We build linear units and sell them through automation dealers. Their customers want to replace short pneumatic slides on light assembly machines with a ball screw axis that has its drive built in.

1. Stroke 100 mm first, with longer strokes to follow. 4,000 a year over all strokes.
2. It moves 20 kg lying flat at 250 mm/s and pushes with 200 N. Some users will stand it upright with up to 10 kg.
3. The carriage bears 1,800 N downward or 600 N sideways at its mounting face.
4. It returns to a position within ±0.02 mm.
5. The body is 60 mm wide, to suit our side clamps. These need grooves 4 mm wide and 2.5 mm deep, starting 3 and 36 mm above the base.
6. At most 440 mm long, 125 mm high without cables, and 4 kg.
7. Fixtures bolt to four M5 holes on 60 × 48 mm, and locate in two 5 H7 holes 48 mm apart, midway between them. Their face is at most 80 mm above the base. At either end of travel, nothing within 100 mm of that face may stand higher than it.
8. Supply is 24 V DC through a four-pin T-coded M12 plug; signals use an eight-pin A-coded M12 plug. There is no control cabinet, and settings are made on the axis.
9. Protection is IP40, indoors. Clean-room users need a G1/8 suction port. Drop-in switches of 2.9 × 4.6 mm must fit along both sides.
10. Dealers must be able to change the drive and any dust seal with hand tools. The drive joint is the standard size 23 face: pilot 38.1 mm, holes on a 47.14 mm square, shaft 6.35 mm.
11. Works cost is 450 euro at most. One set of tools must serve every stroke, and bench assembly allows no shimming or fitting.

---

**Choosing the lead**

The hard case is 200 N at 250 mm/s, which is 50 W at the carriage, from only 24 V. I want the motor straight on the screw, because a reducer adds cost, length and play. A stepper suits this, since its torque is at low speed. A set of the 57 mm class holds 1.0 N m with 5 A in both phases. On a 5 A sine that is 1.0/√2 = 0.71 N m, or 0.14 N m per ampere.

The lead now decides everything. With 5 mm the screw turns at 3,000 rpm, and the motor's own voltage is 0.14 × 314 = 44 V, far above the supply. With 20 mm the push needs 200 × 20/(2π × 0.9) = 707 N mm, which is all the motor has. A lead of 12 mm needs 0.42 N m at 1,250 rpm and makes about 18.5 V. I estimate 0.46 N m available at that speed. That is thin and has to be tested.

At rest, 5 A in both phases would push with 2π × 0.9 × 1,000/12 = 470 N. The thrust bearing and the end stops must bear that; the bearing's rating and a full-speed run into a buffer have still to be worked out. The screw is a rolled 12 × 12. A ground one would improve lead accuracy, but the brief asks for repeatability, and the cost aim decides.

Two single thrust bearings would need their play set at the bench, which the brief rules out. I use one double-row angular contact bearing, 8 × 22 × 11, whose play comes set. An M26 × 1 retainer clamps its outer ring. A locknut clamps its inner ring through a spacer. At the far end the journal slides in a 626 bearing, so the screw can grow.

**A tall load on a narrow body**

The mounting face is 72 mm above the base and the rail's ball tracks are at 15 mm. A side load of 600 N therefore makes 600 × 57 = 34 N m of roll. Two rails would resist this easily, but they must be set parallel, and that is fitting work. I use one wide rail, 24 × 8.5, with two long blocks. Each block bears 88 N m in roll and 7.1 kN. Under 1,800 N at the middle of the table, the nearer block takes 0.6 × 1,800 = 1,080 N.

The rail tips about its lower edge, which lies 63 mm below the mounting face and 12 mm from its screws. Three of the six M4 screws lie within the length of the blocks at both ends of travel, so each sees about 600 × 63/12/3 = 1,050 N. A narrow 12 mm rail would double that.

The body is an aluminium extrusion, 60 × 60, sawn to length. One die then serves every stroke, and it brings the clamp grooves and switch slots with it. An extrusion is not true enough for the rail, so I mill a seat 24.04 wide between two shoulders. The dowel holes for both end caps are reamed from that seat. This is meant to put the screw's bearings in line with the nut without adjustment.

The carriage measures 131 mm between its stop faces. A polyurethane buffer stands 7 mm out of each cap. With 100 mm of stroke the profile comes to 245 mm.

**Keeping the slot shut**

The carriage's neck is 26 wide and leaves through a 28 mm slot. Bellows folded to a fifth of the stroke would add about 40 mm, which brings the axis to 438 mm, and they grow with each longer stroke. A still steel strip adds no length. It is 37.5 wide and 0.1 thick, held down by two magnetic strips, and the carriage lifts it 8 mm as it passes. That leaves about 6 mm for the aluminium bridge under it. At a bend radius of 40 the strip sees 190,000 × 0.1/80 = 240 MPa, bent both ways, and hard 301 endures about 500. Acetal deflectors lift it, and ribs in the acetal cover lay it down again.

The strip lies 0.4 mm below the profile's top. Level end walls on the cover would clear it by 1.2 mm and let a 1 mm wire in beside the ribs, which end 2 mm short of the strip's edges. So the end walls reach 0.4 mm lower, over the strip alone, where they clear the switches. The switch slots are 3.2 mm wide and would also lead the wire in under the cover. A soft extruded filler of TPU snaps flush into each. Whoever fits a switch cuts the filler to butt against it, and a lead up to 2.6 mm thick runs on beneath.

**The drive end**

A motor folded alongside breaks the 60 mm width, so it sits in line. A bellows coupling would need a screw tightened through a hole in the housing. A jaw coupling plugs together blind: a dealer undoes four M5 screws and draws the motor off. The spider's legs are 5.2 wide in 5 mm gaps, so there is no free play.

I buy the stator and rotor as a frameless set and close them between two die-castings of my own. The rear casting then also carries the encoder and the controller. A controller behind the motor would add its 30 mm and 12 mm of plug, and use up the whole 440 mm. On top of the motor it adds no length. It begins 121 mm from the mounting face at the inner end of travel, clear of overhanging fixtures.

Four phase wires and one encoder lead rise through an opening 10 × 24 under the controller. Nothing electric rides on the carriage, so no cable moves. Magnets in the carriage work the optional switches. Three keys and eleven lamps serve for setting up.

An upright load feeds power back as it sinks: 98 N × 0.25 m/s = 25 W for 10 kg. A braking resistor takes 62 W and passes its heat into the lid, which is therefore aluminium.

**Tools for four thousand**

At this volume dies and moulds pay, and apart from the profile, rail, screw, strips and slot fillers every piece is the same for all strokes. Caps, carriage, coupling housing, motor ends and lid are A380 die-castings. They need about 1° of draft outside, more in the cores, and 0.5 mm of stock where a face is machined. In the drive cap and the motor ends, each bearing seat is cut in one set-up with the spigot or stator seat beside it.

Assembly starts with the carriage screwed to its blocks while they stand on the rail. The whole slides into the profile, and the rail is screwed from below. Screw, strip, cover and strip clamps follow, then the drive cap and its bearing. A key in the screw's far end holds it while the locknut is tightened, so the far cap comes after that. Coupling, motor and controller go on last. To change the strip, a dealer takes off the fixture and the cover and slackens four set screws; the caps stay on.

**Check against the brief**

- Stroke: not assured. 245 − 131 − 14 leaves just 100 mm between the buffers, and a short saw cut or a long buffer takes from it. The profile and what runs along it must grow by those tolerances, out of the 42 mm still free. Longer strokes need only longer profile, rail, screw, strips and slot fillers, and more rail screws.
- 20 kg flat and 200 N at 250 mm/s: to be tested. The margin is 0.46 against 0.42 N m, and a sagging supply takes it first. It covers only 17 N of drag from strip, wipers and bearings; more calls for a stronger motor.
- 10 kg upright: not met, for want of the brake named below. The push is enough, at 98 × 12/(2π × 0.9) = 208 N mm of the 460 estimated. The lid sheds about 3 W on average by my estimate, so full descents can come only every 3 s or so, and that needs a test. Bare metal burns a hand at a short touch from about 65 °C, so the controller delays the next descent while the board's thermistor reads over 60 °C. One descent adds 25 W × 0.4 s = 10 J, which warms the 31 g lid by only 0.3 K. The same test must show that the lid stays below 65 °C.
- 1,800 N and 600 N: the guide and its screws bear them. Over the end holes the nearer block takes 1,800 × 66/60 = 1,980 N of its 7.1 kN, and a rail screw 1,050 N of 5.1 kN proof load in class 8.8. I estimate about 100 MPa in the carriage casting, to be tested.
- ±0.02 mm: to be tested. The nut's axial play, which the order must limit, governs it. The encoder is absolute over one turn only, so the axis homes against a buffer after power-up.
- Size and mass: met without the brake named below, with 398 long, 60 wide, 110 high and 3.37 kg. With it, length and mass must still be checked.
- Fixture face: met at 72 mm. The highest things within 100 mm are the carriage's own cover, at 71.3, and the coupling housing, at 70.
- Side clamps, fixture holes, plugs, port, switch slots and size 23 face: met as given. A switch 4.6 high stands 0.5 mm out of its slot and passes 0.3 mm under the carriage cover.
- Settings on the axis, without a cabinet: met.
- IP40: not met. Above the base, the cover ends at 60.8 mm over the profile's 60, and at 60.4 over the strip's 59.6. Both gaps are 0.8 mm, too small for a 1 mm wire, and the fillers close the switch slots. But the carriage's side pads fill windows in the cover, and their undersides rise with the draft to 60.6 + 29.3 × tan 1° = 61.1 mm. That gap of 1.1 mm lets the wire in. Before release the undersides of the pads and of the casting beside them must come 0.2 mm lower, which leaves 0.9 mm at the pads and 0.3 mm over the switches. The wire must then be tried at the pads, at the end walls and at the slots, with and without switches.
- Hand-tool service: met for drive and strip. The fillers pull out by hand, and four screws free each gasket.
- One set of tools: met by the common castings.
- No fitting: not shown. The dowels and the preset bearing serve it, but the tolerances from rail seat to nut and bearings must be added up.
- 450 euro: not costed; that needs quotes and assembly times before release. The rolled screw, single rail, frameless motor and shared castings serve it.

Two weak spots remain. There is no brake, so an upright load sinks when power is cut. There is no safety input either; the machine's own relay must cut the load supply. Before release the axis needs a spring-applied brake on the screw's side of the coupling, so that it also holds while a dealer has the motor off. It must fit what the longer profile leaves of the 42 mm and 0.63 kg still free, and adds cost. It has to hold at least 98 × 12/(2π) = 187 N mm, plus the carriage's own weight. Its size, its seat in a longer drive end, its release by the controller and its price have still to be worked out. The model lacks this brake, the lower pads and the longer profile.

design.py (build123d, millimetres) builds the pieces and their assembly, and ends with product, the parts list, where each made piece names the folder of its shop programs. Its other words: bodies: what moves as one, the first standing still; joins: how the copies of a body hold; joints: a tree, each at 0 in the pose drawn; flexible: thin and springy; stops: copies that meet at the end of a range; couples: gears, screws, belts and cables; cables: drawn only; order: each copy with the way it comes from, and how far; show: about six seconds of the product at work; stands: false if it is held, hung or bolted down; mounted: what a wall, door or bench holds; bends: pressed aside as the other moves; carries: the load of its use; yearly: how many are made in a year; spec: the ratings, loads, sizes and flows of such a product; drives: what moves each axis; tools: tool points with their payload; unit: two parts of one bought reducer or screw. Part 1 of 3:

FILE: design.py
"""Ball screw axis, size 60, stroke 100, with a stepper motor that carries its own controller."""
import math
from functools import cache

from build123d import *


# x runs along the travel from the drive end of the profile, z up from its underside.
# Pieces on the screw's axis are built along their own z, with their y up.

# Ratings
STROKE = 100
LEAD = 12
THRUST = 200  # N
SPEED = 250  # mm/s
PAYLOAD = 20  # kg
HOLDING_TORQUE = 1000  # N mm
EFFICIENCY = 0.9

# Shop sizes
STOCK = 0.5  # on cast faces that are machined
DRAFT = 1  # on outer faces too
SLOPE = math.tan(math.radians(DRAFT))
CORE_DRAFT, CORE_R, STEP_R = 2.5, 0.8, 0.5
LEAD_IN = 0.3
PITCH = {3: 0.5, 4: 0.7, 5: 0.8}
CLEAR = {2.2: 2.4, 3: 3.4, 4: 4.5, 5: 5.5}
RUN_OUT = 3  # pitches of drilled hole under a thread
DRILL_POINT = 140
REAM_STOCK, REAM_RUN_OUT = 0.2, 0.7
K5, G6, N7 = 0.005, -0.01, -0.01  # bearing fits: tight shaft, sliding shaft, tight seat
GASKET_T, GASKET_GAP = 1.5, 1  # foam, free and between its hard stops
PILOT_HOLE = 1.7  # for thread-forming screws 2.2

# Profile
SIZE = 60
LENGTH = STROKE + 145
AXIS_Z = 40
CLAMP_GROOVES_Z = (3, 36)
GROOVE_W, GROOVE_DEPTH = 4, 2.5
SWITCH_GROOVE_Y, SWITCH_GROOVE_W = 24.3, 3.2
SWITCH_SLOT_D, SWITCH_SLOT_Z = 4.2, 58  # round C-slot 4, for drop-in cylinder switches of 2.9 x 4.6 that clamp under its lips
STRIP_SEAT_W, STRIP_Z = 38, 59.5
SLOT_W, LIP_Z = 28, 56
FLOOR, SIDE_WALL = 7, 3
RAIL_Z, SHOULDER_W, SHOULDER_H, GUIDE_PLAY = 9, 2.5, 1.5, 0.04  # the rail's milled seat between two shoulders
FERRITE_W, FERRITE_T, FERRITE_Y = 2.8, 1.5, 16.7
CAP_SCREWS = [(side * 24.75, z - AXIS_Z) for z in (14.5, 53) for side in (-1, 1)]
CAP_DOWELS = [(side * 25.5, 46 - AXIS_Z) for side in (-1, 1)]  # they put each cap's bearing in line with the nut
DOWEL_BOSSES = [(x, y, 4) for x, y in CAP_DOWELS]
DOWEL_D, DOWEL_L, DOWEL_DEPTH, DOWEL_PRESS, DOWEL_PLAY, CAP_THREAD = 3, 8, 4.5, 0.02, 0.05, 12
CAP_PLAY = 0.02  # on its dowels

# Wide miniature ball guide, size 12, with two long blocks: each bears 7.1 kN, and 88 N m in roll
RAIL_W, RAIL_H, RAIL_L, RAIL_NOSE = 24, 8.5, LENGTH - 1, 1
RAIL_SCREWS_X = [LENGTH / 2 + 40 * (k - 2.5) for k in range(6)]
BLOCK_L, BLOCK_BODY_L, BLOCK_W, BLOCK_H, BLOCK_RISE, BLOCK_HOLES, BLOCK_THREAD = 59.5, 45.9, 40, 14, 3, 28, 3.5
BLOCKS_X = (-36, 24)  # both end behind the faces that meet the buffers
SEAT_Z = RAIL_Z + BLOCK_H
BLOCK_SCREW_Z = SEAT_Z + 3
BLOCK_SCREWS = [(x + a * BLOCK_HOLES / 2, b * BLOCK_HOLES / 2) for b in (-1, 1) for x in BLOCKS_X for a in (-1, 1)]

# Caps
CAP_W = 59.6
DRIVE_CAP_L, DRIVE_CAP_H = 21, 69.8
FAR_CAP_L, FAR_CAP_H = 11, 65.5
CAP_SINK_D, CAP_SINK = 8, 4.5
PORT_Z, PORT_D, PORT_PITCH, PORT_DRILL = 20, 9.728, 0.907, 8.8  # G1/8 to ISO 228
PORT_THREAD, PORT_SEAT, PORT_BORE = 7, 8.5, 6  # the plug's nose seats on a shoulder
BUFFER_D, BUFFER_BORE, BUFFER_L, BUFFER_SINK = 23, 15, 9, 2
BEAD_GROOVE_D, BEAD_GROOVE_W, BEAD_Z = 24.2, 1, 0.9
SPIGOT_D, SPIGOT_L = 32, 6
BEARING_D, BEARING_W, JOURNAL_D = 22, 7, 8  # 608
FIXED_BEARING_W = 11  # 30/8, two rows in angular contact, with the bore and outside of the 608
FAR_BEARING_D, FAR_BEARING_W, FAR_JOURNAL_D = 19, 6, 6  # 626
FIXED_SEAT, SHOULDER_D, FLOAT = 5, 18, 0.5
FAR_SEAT = BUFFER_SINK + FAR_BEARING_W + FLOAT
FIXED_END = FIXED_SEAT + FIXED_BEARING_W
RETAINER_D, RETAINER_BORE, RETAINER_L, RETAINER_NOSE = 26, 17.5, 7, 2.5  # M26 x 1
RETAINER_PINS, RETAINER_PIN_D, RETAINER_PIN_DEPTH = [(-10.7, 0), (10.7, 0)], 2, 3
FINE_PITCH = 1
SPACER_D, SPACER_BORE, SPACER_L = 12, 8.1, RETAINER_L  # it brings the locknut out of the retainer

# Strip and clamps
STRIP_W, STRIP_T = 37.5, 0.1
STRIP_LIFT, STRIP_R, STRIP_ANGLE, STRIP_CREST = 8, 40, 25, 17  # its way through the carriage, bent to 240 MPa
STRIP_FOOT = STRIP_CREST + STRIP_LIFT / math.tan(math.radians(STRIP_ANGLE))
STRIP_TANGENT = (STRIP_R + STRIP_T / 2) * math.tan(math.radians(STRIP_ANGLE / 2))
STRIP_END = 0.3
CLAMP_W, CLAMP_NOSE, CLAMP_BACK, CLAMP_SIDE = 41, 6, 8, 4.5
CLAMP_ARCH_R = ((CLAMP_W / 2) ** 2 / (CLAMP_BACK - CLAMP_SIDE) + CLAMP_BACK - CLAMP_SIDE) / 2
CLAMP_SCREWS = [(side * 11.3, -2.5) for side in (-1, 1)]
CLAMP_SLIT = 1.2
DOG_D, DOG_L = 2.5, {5: 1, 8: 2}  # ISO 4028 M4, by its length: the point reaches past the tap's lead, so the hole ends above the tongue
SET_THREAD = {length: length - dog - (4 - DOG_D) / 2 for length, dog in DOG_L.items()}
TONGUE_W, TONGUE_L, TONGUE_R, TONGUE_LEAD, RELIEF_Y, CLAMP_TAB = 27.6, 5, 1.5, 0.7, 1, 2.5
PLATE_L, PLATE_W, PLATE_T, PLATE_BACK, PLATE_BEND_R = 34, 4, 0.5, -0.3, 0.5
PLATE_LIP, PLATE_LIP_ANGLE = 1.2, 22
EAR_X, EAR_W, EAR_L, EAR_ROOT = TONGUE_W / 2 + TONGUE_R, 2, 2, 0.4

# Carriage, x from the middle of its lands
HOME = 84
TABLE_Z = 72
LAND_L, LAND_W, LAND_Y = 74, 7, 24
TABLE_HOLES = [(x, side * LAND_Y) for side in (-1, 1) for x in (-30, 30)]
TABLE_THREAD, TABLE_CHAMFER = 6.5, 0.3
CENTRING_HOLES, CENTRING_D, CENTRING_DEPTH = [(0, -LAND_Y), (0, LAND_Y)], 5, 5.5  # 5 H7
COVER_SCREWS, LAND_GAP = [(9, -LAND_Y), (-9, LAND_Y)], 10
COVER_L, COVER_W, COVER_SIDE_L, COVER_NOSE_W, COVER_NOSE_STEP = 88.5, 59, 82, 41, 0.8
COVER_Z, COVER_SEAT, COVER_TOP = 60.8, 69.2, 71.3
COVER_WALL, COVER_PLAY, COVER_LIP = 1.5, 0.3, 0.4  # the end walls reach lower over the strip, which lies under the profile's top
PAD_L, PAD_Y, PAD_Z = 36, 29.3, 67.5
LUG_HOLES_X, LUG_Z, LUG_THREAD = (-15.25, 15.25), 64.5, 5
WING_Z, BRIDGE_GAP = 60.6, 0.8
BRIDGE_END = -BLOCKS_X[0] - BLOCK_HOLES / 2  # over two block screws, whose ways are open notches with no web beside them
BRIDGE_Z = STRIP_Z + STRIP_LIFT - BRIDGE_GAP
NECK_W, NECK_Z = 26, 58.5
FOOT_W, FOOT_Z, FOOT_LIP, ACCESS_D = 44, 27, 1.5, 6
DEFLECTOR_X, DEFLECTOR_L, DEFLECTOR_W, DEFLECTOR_Z, DEFLECTOR_R = 14, 13, 16, 63.6, 2.5  # their pockets
DEFLECTOR_SCREW_X, DEFLECTOR_SCREW_Z, DEFLECTOR_THREAD = 12, 66.4, 5
COVER_RIBS_X = (33, 39)
SWITCH_MAGNETS, SWITCH_MAGNET_D, SWITCH_MAGNET_H, SWITCH_MAGNET_Z = [(0, side * SWITCH_GROOVE_Y) for side in (-1, 1)], 4, 2, 61.1

# Ball screw 12 x 12 with flanged nut
SCREW_D = 12
NUT_D, NUT_L, NUT_FLANGE_D, NUT_FLANGE_T, NUT_FLATS = 24, 26, 42, 10, 30
NUT_SCREWS = [(16 * math.cos(math.radians(a)), 16 * math.sin(math.radians(a))) for a in (45, 135, 225, 315)]
STOP_X = BUFFER_L - BUFFER_SINK
NUT_FACE = STOP_X + NUT_FLANGE_T - HOME
NUT_WALL, NUT_WALL_W, PASSAGE_D = 6.5, 33, 14
CARRIAGE_END = LENGTH - STOP_X - STROKE - HOME
WINDOWS = [(NUT_FACE + NUT_WALL, -31, 56), (-26, -18.5, 60), (-14.5, -2.5, 60), (2.5, 14.5, 60), (18.5, 26, 60), (31, CARRIAGE_END - 5, 56)]
LOCK_THREAD = (FIXED_END + SPACER_L - 2, 33.5)
HOLDING_HEX, HOLDING_DEPTH = 3, 4  # a key in the far end holds the screw while the locknut is tightened

# Jaw coupling and its housing
HOUSING_L, HOUSING_SEAM = 46, 0.5  # over the pads that the motor sits on
MOTOR_PAD_D, PILOT_PAD_D = 8.6, 45
HOUSING_WALL, HOUSING_ROOM = 5, 53
HOUSING_SCREWS = [(21, 0), (0, 21), (-21, 0), (0, -21)]
HOUSING_DOWEL = (23, -11)
HOUSING_THREAD, MOTOR_THREAD = 8.1, 13
SHAFT_D = 6.35  # NEMA 23
HUB_D, HUB_L, JAW_L, JAW_ROOT_D, HUB_GAP = 26, 10, 10, 13, 11
HUB_SLIT, HUB_SLIT_END, HUB_SCREW_R, HUB_SCREW_SEAT, HUB_SINK_D = 1, -8.5, 7.5, 4, 6
SPIDER_LEG, SPIDER_T = 5, 10
JAW_LEAD, LEG_LEAD = 2.5, 1.5  # together they turn the rotor into mesh from 18 degrees either way
HUB_SCREW = Pos(HUB_SCREW_SEAT, HUB_SCREW_R, HUB_L / 2) * Rot(0, 90, 0)
HUB_X = -LOCK_THREAD[1]  # each hub butts on a step of its shaft
MOTOR_HUB_X = HUB_X - 2 * HUB_L - HUB_GAP

# Motor: NEMA 23 flange, pilot and shaft
MOTOR_W, MOTOR_HOLES, PILOT_D, PILOT_L, SHAFT_L = 56.4, 47.14, 38.1, 1.6, 20.6
MOTOR_SCREWS = [(a * MOTOR_HOLES / 2, b * MOTOR_HOLES / 2) for a, b in ((1, 1), (-1, 1), (-1, -1), (1, -1))]
LOBE_W, NOTCH_R = 37.2, 4.5
FLANGE_T, SHIELD_L, STACK_L, REAR_L, REAR_COVER_T = 4.5, 10, 32.5, 29.5, 3
MOTOR_X = -DRIVE_CAP_L - HOUSING_L
REAR_X = MOTOR_X - SHIELD_L - STACK_L
REAR_SCREWS = [(a * 24.3, b * 14.7) for a, b in ((1, 1), (-1, 1), (-1, -1), (1, -1))]
COUNTERSINK_D, FLAT_HEAD_D = 6.1, 5.6  # ISO 7046 M3
HEAD_SUNK = (COUNTERSINK_D - FLAT_HEAD_D) / 2
TIE_SCREWS = [(a * 12, b * 21.7) for a, b in ((1, 1), (-1, 1), (-1, -1), (1, -1))]
ROTOR_D, ROTOR_BORE, ROTOR_TEETH, AIR_GAP = 31, 10, 50, 0.08
POLES, POLE_W, SHOE_BACK, SLOT_OPENING = 8, 6, 17.2, 1.7
POLE_TEETH, TOOTH_GAP, TOOTH_H, TOOTH_PITCH = 6, 1.2, 0.8, 360 / ROTOR_TEETH
COIL_T, COIL_W = 2.8, 11
COLLAR_D, ROTOR_Z = 11.8, SHIELD_L + 0.5
COIL_ROOM_D, STATOR_PILOT_D, STATOR_PILOT_L, COIL_HEAD = 42, 43, 1.5, 4
BEARING_BOSS_D, FRONT_SEAT, REAR_SEAT, WAVE_GAP, WAVE_PRELOAD = 27.5, 0.5, 2.5, 0.6, 0.1
BULKHEAD, REAR_BOSS_END = (5.5, 8.5), 12
WIRE_WINDOW_Y = 17.5
REAR_BEARING = SHIELD_L + STACK_L + REAR_SEAT
STUB_D, STUB_L, STUB_START = 5, 4.5, REAR_BEARING + BEARING_W + 1
HOLDER_D, HOLDER_L, MAGNET_D, MAGNET_H, GLUE_GAP = 9, 7.7, 6, 2.5, 0.05
ENCODER_POSTS, ENCODER_Z, ENCODER_L, ENCODER_W = [(-15.5, 0), (15.5, 0)], 20.5, 39, 20
ENCODER_MOUTH = (5, 9)  # of its socket

# Controller, x from its middle
BOX_X, BOX_L, BOX_W, BOX_R = -108, 67, 42, 1.8
BOX_Z = AXIS_Z + MOTOR_W / 2
LID_Z = 85
FRAME_H, FRAME_DRAFT = LID_Z - GASKET_GAP - BOX_Z, 1.5
LID_H, PLATEAU_H, PLATEAU_R, PLATEAU_BLEND, LID_EDGE = 7.5, 13, 10, 3, 0.5
LID_SCREW_X, LID_SCREW_Y = 30.7, 18.2
LID_SCREWS = [(a * LID_SCREW_X, b * LID_SCREW_Y, seat) for a, seat in ((1, 4.8), (-1, 10.5)) for b in (-1, 1)]
PLUG_X, PLUG_Y, PLUG_TOP = -21.5, 11.5, 110
PLUG_D, PLUG_COLLAR_D, PLUG_HOLE_D = 12, 15.4, 16  # M12 x 1 to EN 61076-2-101 and -111
PLUG_SEAL_Z, PLUG_SEAT_Z, PLUG_BOSS_Z, PLUG_BOSS_D = 96.2, 94, 87, 18.5
SHELL_D, SHELL_THREAD, SHELL_BORE, INSERT_D = 14, (87.5, 92.5), 9.6, 9.2  # each shell screws into the lid by M14 x 1, and its insert slides in
MENU_LAMPS, MENU_LAMP_D = [(26.4 - 5.1 * k, 12.4) for k in range(6)], 3
BAR_PITCH, BAR_L, BAR_W = 4, 3.2, 1.5
BAR_LAMPS = [(21.8 - BAR_PITCH * k, 16.8) for k in range(5)]
KEYS_X, KEYS_Z, KEY_PITCH, KEY_L, KEY_H = 10, 76.5, 11, 9.4, 8
BOX_WALL, BOX_FLOOR, LID_WALL, LID_BOSS, LID_STOP_D, KEY_WEB = 2, 2.5, 2.5, 3.2, 3.8, 0.5
FRAME_THREADS = [(-5.3, 15.2, 4.3), (-27, 6.5, 6.5)]  # x, y and tapped depth of each pair
FRAME_SCREWS = [(x, side * y) for x, y, _ in FRAME_THREADS for side in (-1, 1)]
OPENING_X, OPENING_L, OPENING_W, OPENING_R, OPENING_DEPTH = -18.5, 10, 24, 3.5, 6
REAR_THREAD = 6.5
BOARD_Z, BOARD_T, BOARD_L, BOARD_W = 78.2, 1.6, 61.6, 35.2
BOARD_TOP = BOARD_Z + BOARD_T
BOARD_SCREWS = [(-12, -14.8), (-12, 14.8), (28, 5)]
EARTH_POST, POST_HEX, POST_STUD, POST_THREAD = (FRAME_THREADS[1][0], 0), 5.5, 4, 6  # it joins the earth pin to the motor
EARTH_SPRING, SPRING_L, SPRING_W, SPRING_T, SPRING_PRELOAD = (PLUG_X, 0), 5, 2.5, 0.1, 0.3  # and this to the lid and the shells
HEAT_BOSS, THERMAL_PAD = (18, 5), (12, 6, 2)  # on the ground plane over the braking resistor
MOTOR_SOCKET, ENCODER_SOCKET = (-2, -6), (-8, 7.5)  # their mouths
MICRO_FIT, JST_SH = (15.6, 4.4, 9.9, 12.9, 7.7), (8, 2.9, 4.2, 7, 2)  # the socket's width, height and depth, the plug's width and grip
# Male contacts count anticlockwise on the mating face, with the key, toward +x, between 1 and 2
POWER_PINS = [(2.9 * math.cos(math.radians(a)), 2.9 * math.sin(math.radians(a))) for a in (-45, 45, 135, 225)]
LOGIC_PINS = [(2.75 * math.cos(math.radians(a)), 2.75 * math.sin(math.radians(a))) for a in (-33, 33, 90, 135, 180, 225, 270)] + [(0, 0)]
POWER_PIN_HOLE, LOGIC_PIN_HOLE, MICRO_FIT_PEGS = 1.8, 1, [(4.58, -2.35), (4.58, 2.35)]
SWITCH_Y, SWITCH_Z = 15.25, BOARD_Z - 0.85

FROM_BASE = (Align.CENTER, Align.CENTER, Align.MIN)


# Features that several pieces share

def ahead(x, y=0, z=AXIS_Z):
    """A place whose own z points toward the far cap."""
    return Plane((x, y, z), x_dir=(0, 1, 0), z_dir=(1, 0, 0)).location


def astern(x, y=0, z=AXIS_Z):
    """A place whose own z points toward the motor's rear."""
    return Plane((x, y, z), x_dir=(0, -1, 0), z_dir=(-1, 0, 0)).location


def level(z):
    return Plane.XY.offset(z)


def turned(outline, radius=0):
    """A solid of revolution about z from (diameter, z) corners; those between its ends are rounded by radius."""
    with BuildPart() as body:
        with BuildSketch(Plane.XZ) as section:
            Polygon(*[(d / 2, z) for d, z in outline], align=None)
            if radius:
                fillet([corner for row in section.vertices().group_by(Axis.Y)[1:-1] for corner in row], radius)
        revolve(axis=Axis.Z)
    return body.part


def blind_hole(d, depth, core, end):
    """A hole down from z = 0 that is drilled at core, with the drill's point, and then opened to d."""
    point = core / 2 / math.tan(math.radians(DRILL_POINT / 2))
    return turned([(0, 0), (d, 0), (d, -depth), (core, -depth), (core, -end), (0, -end - point)])


def tapped(d, depth):
    return blind_hole(d, depth, d - PITCH[d], depth + RUN_OUT * PITCH[d])


def reamed(d, depth):
    return blind_hole(d, depth, round(d) - REAM_STOCK, depth + REAM_RUN_OUT)


def bored(d, mouth, floor):
    """A flat-bottomed seat with a lead-in at its mouth."""
    lead = math.copysign(LEAD_IN, floor - mouth)
    return turned([(0, mouth), (d + 2 * LEAD_IN, mouth), (d, mouth + lead), (d, floor), (0, floor)])


def ring(outside, inside, z0, z1):
    return turned([(inside, z0), (outside, z0), (outside, z1), (inside, z1)])


def round_spigot(d, root, tip):
    """What is machined away round a spigot that rises from a face, with the spigot's lead-in."""
    lead = math.copysign(LEAD_IN, tip - root)
    return turned([(d, root), (2 * SIZE, root), (2 * SIZE, tip + 9 * lead), (0, tip + 9 * lead), (0, tip), (d - 2 * LEAD_IN, tip), (d, tip - lead)])


def drafted(sketch, z0, z1, angle, radius=0):
    """The sketch at z0, drawn to z1 with its sides leaning in, and rounded there by radius."""
    with BuildPart() as body:
        way = Vector(0, 0, z1 - z0).normalized()
        extrude(level(z0) * sketch, abs(z1 - z0), dir=way)
        draft(body.faces().filter_by(Plane.XY, reverse=True), Plane((0, 0, z0), z_dir=way), angle)
        if radius:
            fillet(body.faces().filter_by(Plane.XY).sort_by(Axis((0, 0, 0), way))[-1].edges(), radius)
    return body.part


def rounded(length, width, radius, at=(0, 0)):
    with BuildSketch() as outline:
        with Locations(at):
            RectangleRounded(length, width, radius)
    return outline.sketch


def both_sides(half):
    return half + [(-a, b) for a, b in reversed(half)]


# Profile, caps and strip

@cache
def profile_section():
    side, inner, back = SIZE / 2, SIZE / 2 - SIDE_WALL, SIZE / 2 - GROOVE_DEPTH
    half = [(side, 0)]
    for z in CLAMP_GROOVES_Z:  # the lower flank is hooked for the mounting clamps
        half += [(side, z), (back, z - 0.5), (back, z + GROOVE_W), (side, z + GROOVE_W)]
    half += [(side, SIZE), (SLOT_W / 2, SIZE), (SLOT_W / 2, LIP_Z), (18, LIP_Z), (21, 54), (21, 51), (22, 44)]  # lip, and boss for screw and dowel
    half += [(back - SIDE_WALL, 41.5), (back - SIDE_WALL, 34), (inner, 32), (inner, 21), (21, 17.5), (21, 10), (18, FLOOR)]
    flank, crest = RAIL_W / 2 - STOCK, RAIL_Z + SHOULDER_H
    half += [(RAIL_W / 2 + SHOULDER_W, FLOOR), (RAIL_W / 2 + SHOULDER_W, crest), (flank, crest), (flank, RAIL_Z + STOCK)]  # the rail's seat, with stock
    with BuildSketch() as section:
        Polygon(*both_sides(half), align=None)
        fillet(section.vertices(), 0.45)
        for y in (-SWITCH_GROOVE_Y, SWITCH_GROOVE_Y):
            with Locations((y, SWITCH_SLOT_Z)):
                Circle(SWITCH_SLOT_D / 2, mode=Mode.SUBTRACT)
                Rectangle(SWITCH_GROOVE_W, SWITCH_SLOT_D, align=(Align.CENTER, Align.MIN), mode=Mode.SUBTRACT)
        fillet(section.vertices().group_by(Axis.Y)[-1].filter_by(lambda v: abs(abs(v.X) - SWITCH_GROOVE_Y) < SWITCH_GROOVE_W), 0.3)
        with Locations((0, SIZE)):  # seat of the strip
            Rectangle(STRIP_SEAT_W, 2 * (SIZE - STRIP_Z), mode=Mode.SUBTRACT)
        with Locations((-FERRITE_Y, STRIP_Z), (FERRITE_Y, STRIP_Z)):
            Rectangle(FERRITE_W + 0.2, 2 * FERRITE_T, mode=Mode.SUBTRACT)
        with Locations([(y, z + 2 * GROOVE_W) for y in (-side, side) for z in CLAMP_GROOVES_Z]):  # fine lines
            Rectangle(0.5, 0.5, rotation=45, mode=Mode.SUBTRACT)
    return section.sketch


def make_profile():
    with BuildPart() as profile:
        extrude(Plane.YZ * profile_section(), LENGTH, dir=(1, 0, 0))
        with Locations((LENGTH / 2, 0, RAIL_Z)):
            Box(LENGTH, RAIL_W + GUIDE_PLAY, 2 * SHOULDER_H, align=FROM_BASE, mode=Mode.SUBTRACT)
        with Locations([Pos(x, 0) * Rot(180, 0, 0) for x in RAIL_SCREWS_X]):
            CounterBoreHole(CLEAR[4] / 2, CAP_SINK_D / 2, CAP_SINK, RAIL_Z)
        with Locations(astern(0), ahead(LENGTH)):
            with Locations(CAP_SCREWS):
                add(tapped(4, CAP_THREAD), mode=Mode.SUBTRACT)
            with Locations(CAP_DOWELS):
                add(reamed(DOWEL_D - DOWEL_PRESS, DOWEL_DEPTH), mode=Mode.SUBTRACT)
    return profile.part


def make_slot_filler():
    """Closes a switch slot, flush at z = 0. It is soft, is cut away where a switch sits, and leaves room for the switch's lead beneath."""
    neck = SWITCH_GROOVE_W / 2
    with BuildPart() as filler:
        with BuildSketch(Plane.YZ):  # two legs hook under the slot's lips
            Polygon(*both_sides([(neck - 0.5, -1), (neck - 0.5, -1.9), (neck - 0.1, -1.9), (neck + 0.25, -1.2), (neck, -0.7), (neck, 0)]), align=None)
        extrude(amount=(LENGTH - 1) / 2, both=True)
    return filler.part


def cap_block(length, height):
    return drafted(rounded(CAP_W, height, 0.9, (0, height / 2 - AXIS_Z)), -STOCK, length + STOCK, DRAFT)


def cap_blank(length, height):
    """A cap's block, with the arched recess of its strip clamp and the slot for the clamp's tabs."""
    base, mouth = LIP_Z - AXIS_Z - 0.25, CLAMP_W + 0.5
    room = drafted(rounded(mouth, 20, 0.4, (0, base + 10)), -STOCK, CLAMP_BACK + 0.1, DRAFT)
    with BuildPart() as recess:
        add(room)
        with BuildSketch(Plane.XZ.offset(-(base + CLAMP_TAB + 0.5))):
            with Locations((0, CLAMP_BACK)):
                Rectangle(mouth + 2, 2 * (CLAMP_BACK - CLAMP_SIDE + 1))
            with Locations((0, CLAMP_BACK + 0.2 - CLAMP_ARCH_R)):
                Circle(CLAMP_ARCH_R, mode=Mode.SUBTRACT)
        extrude(amount=-20, mode=Mode.SUBTRACT)
    return cap_block(length, height) - recess.part


def cored_out(low, high, bosses, ribs=()):
    """The pockets of a cap between heights low and high: all but its rim, its ribs (width, angle) and its bosses (x, y, radius)."""
    with BuildSketch() as pockets:
        with Locations((0, (low + high) / 2 - AXIS_Z)):
            Rectangle(53, high - low)
        for width, angle in ribs:
            Rectangle(2 * SIZE, width, rotation=angle, mode=Mode.SUBTRACT)
        for x, y, radius in bosses + [(x, y, 5.5) for x, y in CAP_SCREWS]:
            with Locations((x, y)):
                Circle(radius, mode=Mode.SUBTRACT)
    return [Face(face.outer_wire().offset_2d(-1.5).offset_2d(1.5)) for face in pockets.faces()]


def cap_screw_core(length):
    seat = length - CAP_SINK + STOCK
    return turned([(0, -STOCK), (3, -STOCK), (CLEAR[4] - 0.5, seat), (CAP_SINK_D - 1.1, seat), (CAP_SINK_D - 0.5, length + STOCK), (0, length + STOCK)])


def cap_screw_hole(length):
    return turned([(0, 0), (CLEAR[4], 0), (CLEAR[4], length - CAP_SINK), (CAP_SINK_D, length - CAP_SINK), (CAP_SINK_D, length), (0, length)])


def buffer_pocket():
    return bored(BUFFER_D, 0, BUFFER_SINK) + ring(BEAD_GROOVE_D, 0, BUFFER_SINK - BEAD_GROOVE_W, BUFFER_SINK)


@cache
def drive_cap_casting():
    bosses = [(0, 0, SPIGOT_D / 2 + 0.8), (*HOUSING_DOWEL, 3.8)] + [(x, y, 4) for x, y in HOUSING_SCREWS]
    face, tip = DRIVE_CAP_L + STOCK, DRIVE_CAP_L + SPIGOT_L + STOCK
    with BuildPart() as cap:
        add(cap_blank(DRIVE_CAP_L, DRIVE_CAP_H))
        for pocket in cored_out(3, 53, [(0, 0, BUFFER_D / 2 + 3)] + DOWEL_BOSSES):
            add(drafted(pocket, -STOCK, 8, CORE_DRAFT, CORE_R), mode=Mode.SUBTRACT)
        for pocket in cored_out(12.5, 66.5, bosses, ((4, 0), (4, 90))):
            add(drafted(pocket, face, 11, CORE_DRAFT, CORE_R), mode=Mode.SUBTRACT)
        for x in (-19.8, 0, 19.8):
            add(drafted(rounded(11.5, 4.8, 1.6, (x, 6 - AXIS_Z)), 7, DRIVE_CAP_L - 3, CORE_DRAFT, CORE_R), mode=Mode.SUBTRACT)
        with Locations(CAP_SCREWS):
            add(cap_screw_core(DRIVE_CAP_L), mode=Mode.SUBTRACT)
        with Locations(HOUSING_SCREWS):
            add(turned([(0, face), (3.2, face), (2.6, face - 9), (0, face - 9)]), mode=Mode.SUBTRACT)
        add(turned([(0, face), (SPIGOT_D + 1.2, face), (SPIGOT_D + 0.8, tip), (0, tip)]))
        add(turned([(0, -STOCK), (BUFFER_D - 0.8, -STOCK), (BUFFER_D - 1.2, BUFFER_SINK - STOCK), (SHOULDER_D - 1.3, BUFFER_SINK - STOCK),
                    (SHOULDER_D - 0.8, FIXED_SEAT + STOCK), (BEARING_D - 1.6, FIXED_SEAT + STOCK), (BEARING_D - 0.6, FIXED_END),
                    (RETAINER_D - 2.5, FIXED_END), (RETAINER_D - 1.6, tip), (0, tip)]), mode=Mode.SUBTRACT)
    return cap.part


def make_drive_cap():
    tip, relief, core = DRIVE_CAP_L + SPIGOT_L, FIXED_END - 0.5, RETAINER_D - FINE_PITCH
    with BuildPart() as cap:
        add(drive_cap_casting())
        split(bisect_by=Plane.XY)
        add(round_spigot(SPIGOT_D - 0.04, DRIVE_CAP_L, tip), mode=Mode.SUBTRACT)
        add(turned([(0, tip), (RETAINER_D, tip), (RETAINER_D, relief + 2), (core, relief + 2), (core, relief), (SHOULDER_D, relief), (SHOULDER_D, 0), (0, 0)]), mode=Mode.SUBTRACT)
        add(bored(BEARING_D, relief, FIXED_SEAT), mode=Mode.SUBTRACT)
        add(buffer_pocket(), mode=Mode.SUBTRACT)
        with Locations(CAP_SCREWS):
            add(cap_screw_hole(DRIVE_CAP_L), mode=Mode.SUBTRACT)
        with Locations([(x, y, DRIVE_CAP_L) for x, y in HOUSING_SCREWS]):
            add(tapped(4, HOUSING_THREAD), mode=Mode.SUBTRACT)
        with Locations((*HOUSING_DOWEL, DRIVE_CAP_L)):
            add(reamed(DOWEL_D - DOWEL_PRESS, DOWEL_DEPTH), mode=Mode.SUBTRACT)
        with Locations([Pos(x, y) * Rot(180, 0, 0) for x, y in CAP_DOWELS]):
            add(reamed(DOWEL_D + CAP_PLAY, DOWEL_DEPTH), mode=Mode.SUBTRACT)
    return cap.part


@cache
def far_cap_casting():
    bosses = [(0, 0, BUFFER_D / 2 + 3), (0, PORT_Z - AXIS_Z, 8)] + DOWEL_BOSSES
    shoulder = FAR_CAP_L - PORT_SEAT + STOCK
    with BuildPart() as cap:
        add(cap_blank(FAR_CAP_L - STOCK, FAR_CAP_H))
        for pocket in cored_out(3, 53, bosses):
            add(drafted(pocket, -STOCK, 8, CORE_DRAFT, CORE_R), mode=Mode.SUBTRACT)
        add(turned([(0, -STOCK), (BUFFER_D - 0.8, -STOCK), (BUFFER_D - 1.2, BUFFER_SINK - STOCK), (FAR_BEARING_D - 0.6, BUFFER_SINK - STOCK),
                    (FAR_BEARING_D - 1.4, FAR_SEAT - STOCK), (15.6, FAR_SEAT - STOCK), (15, FAR_SEAT + FLOAT), (0, FAR_SEAT + FLOAT)]), mode=Mode.SUBTRACT)
        with Locations(CAP_SCREWS):
            add(cap_screw_core(FAR_CAP_L), mode=Mode.SUBTRACT)
        with Locations((0, PORT_Z - AXIS_Z)):
            add(turned([(0, -STOCK), (PORT_BORE - 1, -STOCK), (PORT_BORE - 0.7, shoulder), (PORT_DRILL - 1.3, shoulder), (PORT_DRILL - 0.6, FAR_CAP_L), (0, FAR_CAP_L)]), mode=Mode.SUBTRACT)
    return cap.part


def make_far_cap():
    with BuildPart() as cap:
        add(far_cap_casting())
        split(bisect_by=Plane.XY)
        add(buffer_pocket(), mode=Mode.SUBTRACT)
        add(bored(FAR_BEARING_D + N7, BUFFER_SINK, FAR_SEAT), mode=Mode.SUBTRACT)
        with Locations((0, PORT_Z - AXIS_Z, FAR_CAP_L)):
            add(turned([(0, 0), (PORT_D, 0), (PORT_D, -PORT_THREAD), (PORT_DRILL, -PORT_THREAD), (PORT_DRILL, -PORT_SEAT),
                        (PORT_BORE, -PORT_SEAT), (PORT_BORE, -FAR_CAP_L), (0, -FAR_CAP_L)]), mode=Mode.SUBTRACT)
        with Locations(CAP_SCREWS):
            add(cap_screw_hole(FAR_CAP_L), mode=Mode.SUBTRACT)
        with Locations([Pos(x, y) * Rot(180, 0, 0) for x, y in CAP_DOWELS]):
            add(reamed(DOWEL_D + CAP_PLAY, DOWEL_DEPTH), mode=Mode.SUBTRACT)
    return cap.part


@cache
def clamp_plan():
    with BuildSketch() as plan:
        with Locations((0, (CLAMP_BACK - CLAMP_NOSE) / 2 + 1)):
            RectangleRounded(CLAMP_W, CLAMP_BACK + CLAMP_NOSE + 2, 1)
        with Locations((0, CLAMP_BACK - CLAMP_ARCH_R - 0.1)):
            Circle(CLAMP_ARCH_R, mode=Mode.INTERSECT)
    return plan.sketch


def strip_clamp(cap_height):
    """A jaw round the strip's end, underside at z = 0 and back toward +y. The corners of its base hook under the cap."""
    height, anvil = cap_height - LIP_Z, STRIP_Z - LIP_Z
    with BuildPart() as clamp:
        extrude(clamp_plan(), height)
        Box(CLAMP_W, CLAMP_BACK, CLAMP_TAB, align=(Align.CENTER, Align.MIN, Align.MIN))
        Box(CLAMP_W, CLAMP_NOSE, anvil + CLAMP_SLIT, align=(Align.CENTER, Align.MAX, Align.MIN), mode=Mode.SUBTRACT)
        Box(TONGUE_W, TONGUE_L, anvil, align=(Align.CENTER, Align.MAX, Align.MIN))  # reaches into the slot, under the strip
        chamfer(clamp.edges().filter_by(Axis.X).filter_by(lambda edge: abs(edge.center().Z - anvil) < 0.01).sort_by(Axis.Y)[0], TONGUE_LEAD)
        with BuildSketch():  # corner reliefs, in which the pressure plate's ears hang
            with Locations((-EAR_X, 0), (EAR_X, 0)):
                SlotCenterToCenter(2 * RELIEF_Y, 2 * TONGUE_R, rotation=90)
        extrude(amount=anvil + CLAMP_SLIT, mode=Mode.SUBTRACT)
        with Locations([(x, y, height) for x, y in CLAMP_SCREWS]):  # the tongue stays solid under the set screws
            Hole(4 / 2, height - anvil - CLAMP_SLIT)
    return clamp.part


def make_drive_clamp():
    return strip_clamp(DRIVE_CAP_H)


def make_far_clamp():
    return strip_clamp(FAR_CAP_H)


def bent_tab(width, angle, leg):
    """A tab that leaves a sheet (z = 0 to PLATE_T) at y = 0 toward +y, and is bent up by angle."""
    hinge = Axis((0, 0, PLATE_T + PLATE_BEND_R), (1, 0, 0))
    with BuildPart() as tab:
        with BuildSketch(Plane.XZ) as root:
            Rectangle(width, PLATE_T, align=(Align.CENTER, Align.MIN))
        revolve(axis=hinge, revolution_arc=angle)
        extrude(root.sketch.rotate(hinge, angle), -leg)
    return tab.part


def make_pressure_plate():
    """Wider than the slot. A new strip runs in under its lip, and its ears hook behind the profile's end when the old one is drawn out."""
    with BuildPart() as plate:
        with BuildSketch():
            with Locations((0, PLATE_BACK - PLATE_W / 2)):
                Rectangle(PLATE_L, PLATE_W)
            with Locations((-EAR_X, PLATE_BACK + EAR_ROOT / 2), (EAR_X, PLATE_BACK + EAR_ROOT / 2)):
                Rectangle(EAR_W, EAR_ROOT)
        extrude(amount=PLATE_T)
        with Locations(Pos(0, PLATE_BACK - PLATE_W) * Rot(0, 0, 180)):
            add(bent_tab(PLATE_L, PLATE_LIP_ANGLE, PLATE_LIP))
        with Locations([Pos(x, PLATE_BACK + EAR_ROOT, PLATE_T) * Rot(0, 180, 0) for x in (-EAR_X, EAR_X)]):
            add(bent_tab(EAR_W, 90, EAR_L))
    return plate.part


def make_cover_strip():
    """x from the middle of the carriage. The strip is flat when free; the carriage bends this wave into it and takes the wave along."""
    low, high = STRIP_T / 2, STRIP_LIFT + STRIP_T / 2
    start, end = STRIP_END - HOME, LENGTH - STRIP_END - HOME
    with BuildPart() as strip:
        with BuildLine(Plane.XZ) as way:
            FilletPolyline((start, low), (-STRIP_FOOT, low), (-STRIP_CREST, high), (STRIP_CREST, high), (STRIP_FOOT, low), (end, low), radius=STRIP_R + STRIP_T / 2)
        with BuildSketch(Plane.YZ.offset(start)):
            Rectangle(STRIP_W, STRIP_T, align=(Align.CENTER, Align.MIN))
        sweep(path=way.wire())
    return strip.part


def make_buffer():
    """Its bead snaps into the groove of the cap's pocket."""
    with BuildPart() as buffer:
        add(turned([(BUFFER_BORE, 0), (BUFFER_D - 0.2, 0), (BEAD_GROOVE_D - 0.2, BEAD_Z), (BUFFER_D, BEAD_GROOVE_W), (BUFFER_D - 0.6, BUFFER_L), (BUFFER_BORE + 0.5, BUFFER_L)]))
        fillet(buffer.edges().group_by(Axis.Z)[-1], 1)
    return buffer.part


# Carriage, z from the profile's underside

def wing_underside():
    """All that lies under the wings, which rise outward by the side cores' draft."""
    with BuildPart() as below:
        with BuildSketch(Plane.YZ):
            Polygon((0, WING_Z), (-SIZE, WING_Z + SIZE * SLOPE), (-SIZE, -SIZE), (SIZE, -SIZE), (SIZE, WING_Z + SIZE * SLOPE), align=None)
        extrude(amount=2 * SIZE, both=True)
    return below.part


@cache
def carriage_casting():
    start, end, sole = NUT_FACE - STOCK, CARRIAGE_END + STOCK, SEAT_Z - FOOT_LIP
    fall, crest = math.tan(math.radians(STRIP_ANGLE)), STRIP_CREST - BRIDGE_GAP * math.tan(math.radians(STRIP_ANGLE / 2))
    with BuildSketch(Plane.XZ) as side_view:  # its back follows the strip
        Polygon((start, sole), (end, sole), (end, NECK_Z), *both_sides([(crest + (BRIDGE_Z - NECK_Z) / fall, NECK_Z), (crest, BRIDGE_Z)]), (start, NECK_Z), align=None)
        fillet(side_view.vertices().group_by(Axis.Y)[-1], STRIP_R - BRIDGE_GAP)
    with BuildPart() as wings:
        extrude(side_view.sketch, LAND_Y, both=True)  # bridge under the strip
        Box(2 * BRIDGE_END, SIZE, TABLE_Z, align=FROM_BASE, mode=Mode.INTERSECT)
        for side in (-1, 1):
            add(drafted(rounded(LAND_L + 0.4, LAND_W + 0.4, 1, (0, side * LAND_Y)), WING_Z, TABLE_Z + STOCK, DRAFT))
            add(drafted(rounded(PAD_L, 4, 0.6, (0, side * (PAD_Y - 2))), WING_Z, PAD_Z, DRAFT))
        add(wing_underside(), mode=Mode.SUBTRACT)
    with BuildPart() as body:  # ladder round the screw
        extrude(side_view.sketch, NECK_W / 2, both=True)
        with BuildSketch(Plane.YZ.offset(start)):
            Polygon(*both_sides([(FOOT_W / 2, sole), (FOOT_W / 2, FOOT_Z + 0.1), (NECK_W / 2, FOOT_Z + 0.3)]), align=None)
        extrude(amount=end - start)
        with BuildSketch(Plane.YZ.offset(start)):
            Polygon(*both_sides([(NUT_WALL_W / 2, sole), (NUT_WALL_W / 2, LIP_Z - 1.1), (NECK_W / 2, LIP_Z - 0.9)]), align=None)
        extrude(amount=NUT_WALL + STOCK - 0.5)
        for x0, x1, top in WINDOWS:
            window = rounded(x1 - x0 + 0.6, top - FOOT_Z - 0.3, 2, ((x0 + x1) / 2, (top + FOOT_Z + 0.3) / 2))
            for side in (-1, 1):
                add(Plane.XZ * drafted(window, side * FOOT_W / 2, 0, 1.3), mode=Mode.SUBTRACT)
        with BuildSketch():  # draft on both ends
            lean = SIZE * SLOPE
            Polygon((start, 0), (start + lean, -SIZE), (end - lean, -SIZE), (end, 0), (end - lean, SIZE), (start + lean, SIZE), align=None)
        extrude(amount=TABLE_Z, mode=Mode.INTERSECT)
        add(wings.part)
    return body.part


def make_carriage():
    with BuildPart() as body:
        add(carriage_casting())
        with Locations((NUT_FACE, 0, 0)):  # nut face, stop face and lands
            Box(CARRIAGE_END - NUT_FACE, SIZE, TABLE_Z, align=(Align.MIN, Align.CENTER, Align.MIN), mode=Mode.INTERSECT)
        with BuildSketch(Plane.YZ):  # seat of the guide blocks, between two lips with a lead-in
            lip, sole = (BLOCK_W + GUIDE_PLAY) / 2, SEAT_Z - FOOT_LIP
            Polygon(*both_sides([(lip + LEAD_IN, sole), (lip, sole + LEAD_IN), (lip, SEAT_Z)]), align=None)
        extrude(amount=LENGTH, both=True, mode=Mode.SUBTRACT)
        with Locations([(x, y, COVER_SEAT) for x, y in COVER_SCREWS]):
            Box(LAND_GAP, LAND_W + 2, 5, align=FROM_BASE, mode=Mode.SUBTRACT)
            Cylinder(3 / 2, 20, mode=Mode.SUBTRACT)
        with Locations([(x, y, TABLE_Z) for x, y in TABLE_HOLES]):
            add(tapped(5, TABLE_THREAD), mode=Mode.SUBTRACT)
        with Locations([(x, y, TABLE_Z) for x, y in CENTRING_HOLES]):
            add(reamed(CENTRING_D, CENTRING_DEPTH), mode=Mode.SUBTRACT)
        with Locations([(x, y, TABLE_Z) for x, y in TABLE_HOLES + CENTRING_HOLES]):
            CounterSinkHole(2, CENTRING_D / 2 + TABLE_CHAMFER, 1, 90)
        with Locations([(x, y, SWITCH_MAGNET_Z) for x, y in SWITCH_MAGNETS]):
            Cylinder(SWITCH_MAGNET_D / 2 + GLUE_GAP, 2 * SWITCH_MAGNET_H, mode=Mode.SUBTRACT)
        with Locations([Pos(x, side * PAD_Y, LUG_Z) * Rot(-90 * side, 0, 0) for x in LUG_HOLES_X for side in (-1, 1)]):
            add(tapped(3, LUG_THREAD), mode=Mode.SUBTRACT)
        with Locations(BLOCK_SCREWS):
            add(turned([(0, 0), (CLEAR[3], 0), (CLEAR[3], BLOCK_SCREW_Z), (ACCESS_D, BLOCK_SCREW_Z), (ACCESS_D, TABLE_Z), (0, TABLE_Z)]), mode=Mode.SUBTRACT)
        for side in (-1, 1):
            extrude(level(DEFLECTOR_Z) * rounded(DEFLECTOR_L, DEFLECTOR_W, DEFLECTOR_R, (side * DEFLECTOR_X, 0)), 5, mode=Mode.SUBTRACT)
            with Locations((side * DEFLECTOR_SCREW_X, 0, DEFLECTOR_Z)):
                add(tapped(3, DEFLECTOR_THREAD), mode=Mode.SUBTRACT)
        with Locations(ahead(NUT_FACE)):
            add(bored(NUT_D + 0.04, 0, NUT_WALL + 2), mode=Mode.SUBTRACT)
            Cylinder(PASSAGE_D / 2, LENGTH, align=FROM_BASE, mode=Mode.SUBTRACT)
            with Locations(NUT_SCREWS):
                add(Rot(180, 0, 0) * tapped(4, NUT_WALL + 2), mode=Mode.SUBTRACT)
    return body.part


def make_deflector():
    """Lifts the strip; x from the middle of its pocket, outward."""
    crest, rim = STRIP_CREST - STRIP_TANGENT - DEFLECTOR_X, DEFLECTOR_SCREW_Z + HEAD_SUNK - DEFLECTOR_Z
    with BuildPart() as deflector:
        add(drafted(rounded(DEFLECTOR_L - 0.2, DEFLECTOR_W - 0.2, DEFLECTOR_R), 0, 5, DRAFT))
        with Locations((crest, 0, STRIP_Z + STRIP_LIFT - DEFLECTOR_Z - STRIP_R)):
            Cylinder(STRIP_R, STRIP_W, rotation=(90, 0, 0), mode=Mode.INTERSECT)
        chamfer(deflector.faces().sort_by(Axis.Z)[0].edges(), LEAD_IN)
        with Locations((DEFLECTOR_SCREW_X - DEFLECTOR_X, 0)):  # the screw's head lies well under the strip
            add(turned([(0, 0), (CLEAR[3] - 0.1, 0), (CLEAR[3], rim - (COUNTERSINK_D - CLEAR[3]) / 2), (COUNTERSINK_D, rim), (COUNTERSINK_D + 0.2, 5), (0, 5)]), mode=Mode.SUBTRACT)
    return deflector.part


def cover_plan(wall=0):
    with BuildSketch() as plan:
        end = [(COVER_SIDE_L / 2, -COVER_W / 2), (COVER_L / 2 - COVER_NOSE_STEP, -COVER_NOSE_W / 2), (COVER_L / 2 - COVER_NOSE_STEP, COVER_NOSE_W / 2), (COVER_SIDE_L / 2, COVER_W / 2)]
        Polygon(*both_sides(end), align=None)
        if wall:
            offset(amount=-wall, kind=Kind.INTERSECTION)
        fillet(plan.vertices(), 1.2)
    return plan.sketch


def pad_window():
    with BuildPart() as window:
        with BuildSketch(Plane.XZ) as side:
            Polygon(*both_sides([(PAD_L / 2 + 0.6, COVER_Z - 1), (PAD_L / 2 + 0.4, PAD_Z + 0.4)]), align=None)
            fillet(side.vertices().group_by(Axis.Y)[-1], 1)
        extrude(amount=SIZE, both=True)
    return window.part

def make_carriage_cover():
    crown_r, crown_x = 60, 31
    with BuildPart() as cover:
        add(drafted(cover_plan(), COVER_Z, COVER_TOP, DRAFT))
        fillet(cover.edges().group_by(Axis.Z)[-1], 0.5)
        Box(2 * COVER_L, COVER_NOSE_W, TABLE_Z, align=FROM_BASE, mode=Mode.SUBTRACT)
        with BuildSketch(Plane.XZ) as crown:  # the middle band rounds down toward both ends
            with BuildLine():
                nose = COVER_L / 2 - (COVER_TOP - COVER_Z) * SLOPE
                brow = (nose, COVER_TOP - crown_r + math.sqrt(crown_r ** 2 - (nose - crown_x) ** 2))
                Polyline((0, COVER_Z), (COVER_L / 2, COVER_Z), brow)
                RadiusArc((crown_x, COVER_TOP), brow, crown_r)
                Line((crown_x, COVER_TOP), (0, COVER_TOP))
                mirror(about=Plane.YZ)
            make_face()
            fillet(crown.vertices().group_by(Axis.Y)[1], 0.8)
        extrude(amount=COVER_NOSE_W / 2, both=True)
        add(drafted(cover_plan(COVER_WALL), COVER_Z, COVER_SEAT, DRAFT), mode=Mode.SUBTRACT)
        add(pad_window(), mode=Mode.SUBTRACT)
        for x, y in COVER_SCREWS:  # windows for the lands
            for x0, x1 in ((-LAND_L / 2, x - LAND_GAP / 2), (x + LAND_GAP / 2, LAND_L / 2)):
                window = rounded(x1 - x0 + 2 * COVER_PLAY, LAND_W + 2 * COVER_PLAY, 0.4, ((x0 + x1) / 2, y))
                add(drafted(window, COVER_TOP + 0.1, COVER_SEAT, DRAFT), mode=Mode.SUBTRACT)
        with Locations([(x, y, COVER_TOP) for x, y in COVER_SCREWS]):
            CounterSinkHole(CLEAR[3] / 2, COUNTERSINK_D / 2, COVER_TOP - COVER_SEAT, 90)
        for side in (-1, 1):  # ribs that lay the strip down again
            bend = Pos(side * (STRIP_FOOT + STRIP_TANGENT), 0, STRIP_Z + STRIP_T + STRIP_R + 0.05) * Rot(90, 0, 0)
            for x in COVER_RIBS_X:
                rib = drafted(rounded(1.5, STRIP_W - 4, 0.5, (side * x, 0)), COVER_SEAT, STRIP_Z, DRAFT)
                add(rib & (bend * Cylinder(STRIP_R, SIZE, mode=Mode.PRIVATE)))
            lip = rounded(COVER_WALL, STRIP_W, 0.5, (side * (COVER_L / 2 - COVER_WALL / 2 - 0.3), 0))  # keeps a 1 mm wire out over the strip
            add(drafted(lip, COVER_Z + 1, COVER_Z - COVER_LIP, DRAFT))
    return cover.part


# Drive train

def make_retainer():
    """Screws into the drive cap; its nose clamps the outer ring of the fixed bearing."""
    nose = BEARING_D - 0.4
    with BuildPart() as retainer:
        add(turned([(RETAINER_BORE, 0), (nose, 0), (nose, RETAINER_NOSE), (RETAINER_D - 1.4, RETAINER_NOSE), (RETAINER_D, RETAINER_NOSE + 0.7),
                    (RETAINER_D, RETAINER_L), (RETAINER_BORE, RETAINER_L)]))
        with Locations([(x, y, RETAINER_L) for x, y in RETAINER_PINS]):  # for a pin spanner
            Hole(RETAINER_PIN_D / 2, RETAINER_PIN_DEPTH)
    return retainer.part


def make_spacer():
    with BuildPart() as spacer:
        Cylinder(SPACER_D / 2, SPACER_L, align=FROM_BASE)
        Hole(SPACER_BORE / 2)
    return spacer.part


@cache
def jaws():
    with BuildSketch() as sketch:
        Circle(HUB_D / 2)
        Circle(JAW_ROOT_D / 2, mode=Mode.SUBTRACT)
        for angle in (45, -45):
            Rectangle(2 * HUB_D, SPIDER_LEG, rotation=angle, mode=Mode.SUBTRACT)
    return Sketch([face for face in sketch.faces() if abs(face.center().Y) < 1])


def make_hub():
    """Clamping hub with two jaws; a screw draws its slit shut."""
    with BuildPart() as hub:
        Cylinder(HUB_D / 2, HUB_L, align=FROM_BASE)
        extrude(level(HUB_L) * jaws(), JAW_L)
        for angle in (45, -45):  # lead-ins on the flanks
            with BuildSketch(Plane.XZ.rotated((0, 0, angle))):
                Polygon(*both_sides([(SPIDER_LEG / 2 - 1, HUB_L + JAW_L - JAW_LEAD - 1), (SPIDER_LEG / 2 + JAW_LEAD, HUB_L + JAW_L)]), align=None)
            extrude(amount=HUB_D, both=True, mode=Mode.SUBTRACT)
        add(bored(SHAFT_D, 0, HUB_L), mode=Mode.SUBTRACT)
        with Locations((0, HUB_SLIT_END)):
            Box(HUB_SLIT, HUB_D, HUB_L, align=(Align.CENTER, Align.MIN, Align.MIN), mode=Mode.SUBTRACT)
        with Locations(HUB_SCREW):
            add(turned([(0, HUB_D), (HUB_SINK_D, HUB_D), (HUB_SINK_D, 0), (CLEAR[3], 0), (CLEAR[3], -HUB_SCREW_SEAT), (3, -HUB_SCREW_SEAT), (3, -HUB_D), (0, -HUB_D)]), mode=Mode.SUBTRACT)
    return hub.part


def make_spider():
    face, flank = SPIDER_T / 2, SPIDER_LEG / 2 + 0.04

    def barrel(d, taper):
        return turned([(0, -face), (d - taper, -face), (d, 0), (d - taper, face), (0, face)])

    with BuildPart() as spider:
        for angle in (45, -45):  # the legs are preloaded between the jaws, and have lead-ins on both faces
            with BuildSketch(Plane.XZ.rotated((0, 0, angle))):
                Polygon(*both_sides([(flank - LEG_LEAD, -face), (flank, LEG_LEAD - face), (SPIDER_LEG / 2 + 0.1, 0), (flank, face - LEG_LEAD), (flank - LEG_LEAD, face)]), align=None)
            extrude(amount=HUB_D, both=True)
        add(barrel(HUB_D - 1, 0.3), mode=Mode.INTERSECT)
        add(barrel(JAW_ROOT_D - 1, 0.2))
        add(barrel(7.4, -0.2), mode=Mode.SUBTRACT)
    return spider.part


@cache
def coupling_housing_casting():
    seat, end = HOUSING_L - GASKET_GAP, HOUSING_L + STOCK
    with BuildPart() as housing:
        add(drafted(rounded(SIZE, SIZE, 1.5), -STOCK, seat, 0.7))  # the sides have draft
        for d, places in ((MOTOR_PAD_D, MOTOR_SCREWS), (PILOT_PAD_D, [(0, 0)])):  # pads reach through the gasket
            with Locations(places):
                add(turned([(0, seat), (d, seat), (d - 0.3, end), (0, end)]))
        with BuildSketch(mode=Mode.PRIVATE) as room:  # corner bosses, and ribs whose tips centre the motor
            Rectangle(HOUSING_ROOM, HOUSING_ROOM)
            with Locations(MOTOR_SCREWS):
                Circle(5.5, mode=Mode.SUBTRACT)
            with PolarLocations(PILOT_D / 2 - 1 + 7, 4, 45):
                RectangleRounded(14, 3.5, 1, mode=Mode.SUBTRACT)
            offset(amount=-2)
            offset(amount=2)
        add(drafted(room.sketch, end, HOUSING_WALL, 1.3, CORE_R), mode=Mode.SUBTRACT)
        add(turned([(0, -STOCK), (SPIGOT_D - 0.7, -STOCK), (SPIGOT_D - 1.4, HOUSING_WALL), (0, HOUSING_WALL)]), mode=Mode.SUBTRACT)
        with Locations(MOTOR_SCREWS):  # the corners are cored from both ends
            add(turned([(0, -STOCK), (7.5, -STOCK), (6, 27), (0, 27)]), mode=Mode.SUBTRACT)
            add(turned([(0, end), (3.8, end), (2.9, end - 10), (0, end - 10)]), mode=Mode.SUBTRACT)
    return housing.part


def make_coupling_housing():
    with BuildPart() as housing:
        add(coupling_housing_casting())
        Box(2 * SIZE, 2 * SIZE, HOUSING_L, align=FROM_BASE, mode=Mode.INTERSECT)
        chamfer(housing.faces().sort_by(Axis.Z)[0].outer_wire().edges(), HOUSING_SEAM)  # the seam at the drive cap
        add(bored(SPIGOT_D, 0, HOUSING_WALL + 1), mode=Mode.SUBTRACT)
        add(bored(PILOT_D, HOUSING_L, HOUSING_L - PILOT_L - 1), mode=Mode.SUBTRACT)
        with Locations(HOUSING_SCREWS):
            Cylinder(CLEAR[4] / 2, HOUSING_WALL, align=FROM_BASE, mode=Mode.SUBTRACT)
        with Locations(HOUSING_DOWEL):
            Cylinder((DOWEL_D + DOWEL_PLAY) / 2, HOUSING_WALL, align=FROM_BASE, mode=Mode.SUBTRACT)
        with Locations([(x, y, HOUSING_L) for x, y in MOTOR_SCREWS]):
            add(tapped(5, MOTOR_THREAD), mode=Mode.SUBTRACT)
    return housing.part


def make_motor_gasket():
    with BuildPart() as gasket:
        with BuildSketch():
            RectangleRounded(MOTOR_W + 0.6, MOTOR_W + 0.6, 3)
            with Locations((MOTOR_W / 2, 10.5), (-MOTOR_W / 2, -10.5)):  # tabs to hold it by
                RectangleRounded(3.6, 6.5, 0.6)
            Circle(PILOT_PAD_D / 2 + 0.3, mode=Mode.SUBTRACT)
            with PolarLocations(MOTOR_HOLES / math.sqrt(2) + 5, 4, 45):
                SlotCenterToCenter(10, MOTOR_PAD_D + 0.6, mode=Mode.SUBTRACT)
        extrude(amount=GASKET_T)
    return gasket.part


# Motor

@cache
def motor_section(wall=0, stock=0):
    """The motor's square with its notched corners, less a wall, with stock on its top."""
    with BuildSketch() as section:
        Rectangle(MOTOR_W - 2 * wall, LOBE_W - 2 * wall)
        with Locations((0, stock / 2)):
            Rectangle(LOBE_W - 2 * wall, MOTOR_W - 2 * wall + stock)
        fillet(section.vertices().filter_by(lambda v: max(abs(v.X), abs(v.Y)) > LOBE_W / 2 + 1), 1.5)
        fillet(section.vertices().filter_by(lambda v: max(abs(v.X), abs(v.Y)) < LOBE_W / 2 + 1), NOTCH_R + wall)
    return section.sketch


@cache
def front_shield_casting():
    tip, end, boss = -PILOT_L - STOCK, SHIELD_L + STOCK, FRONT_SEAT + BEARING_W
    with BuildPart() as shield:
        add(drafted(rounded(MOTOR_W, MOTOR_W, 3), -STOCK, FLANGE_T, DRAFT))
        add(drafted(motor_section(), -STOCK, end, DRAFT))
        add(turned([(0, -STOCK), (PILOT_D + 1.1, -STOCK), (PILOT_D + 0.9, tip), (0, tip)]))
        add(turned([(0, end), (COIL_ROOM_D + 0.2, end), (COIL_ROOM_D - 0.6, 3), (BEARING_BOSS_D + 0.5, 3), (BEARING_BOSS_D, boss), (BEARING_D - 0.6, boss),
                    (BEARING_D - 1.4, FRONT_SEAT + STOCK), (SHOULDER_D + 0.4, FRONT_SEAT + STOCK), (SHOULDER_D, tip), (0, tip)], STEP_R), mode=Mode.SUBTRACT)
        with GridLocations(46.4, 27, 2, 2):  # the side lobes are cored
            add(turned([(0, end), (5.4, end), (4.6, 3), (0, 3)]), mode=Mode.SUBTRACT)
        with Locations(TIE_SCREWS):
            add(turned([(0, end), (2.4, end), (2, 3), (0, 3)]), mode=Mode.SUBTRACT)
    return shield.part


def make_front_shield():
    with BuildPart() as shield:
        add(front_shield_casting())
        split(bisect_by=level(SHIELD_L), keep=Keep.BOTTOM)
        add(round_spigot(PILOT_D - 0.04, 0, -PILOT_L), mode=Mode.SUBTRACT)
        add(bored(STATOR_PILOT_D + 0.02, SHIELD_L, SHIELD_L - STATOR_PILOT_L - 0.3), mode=Mode.SUBTRACT)
        add(bored(BEARING_D, FRONT_SEAT + BEARING_W, FRONT_SEAT), mode=Mode.SUBTRACT)
        with Locations(MOTOR_SCREWS):
            Hole(CLEAR[5] / 2)
        with Locations(TIE_SCREWS):
            Hole(3 / 2)
    return shield.part
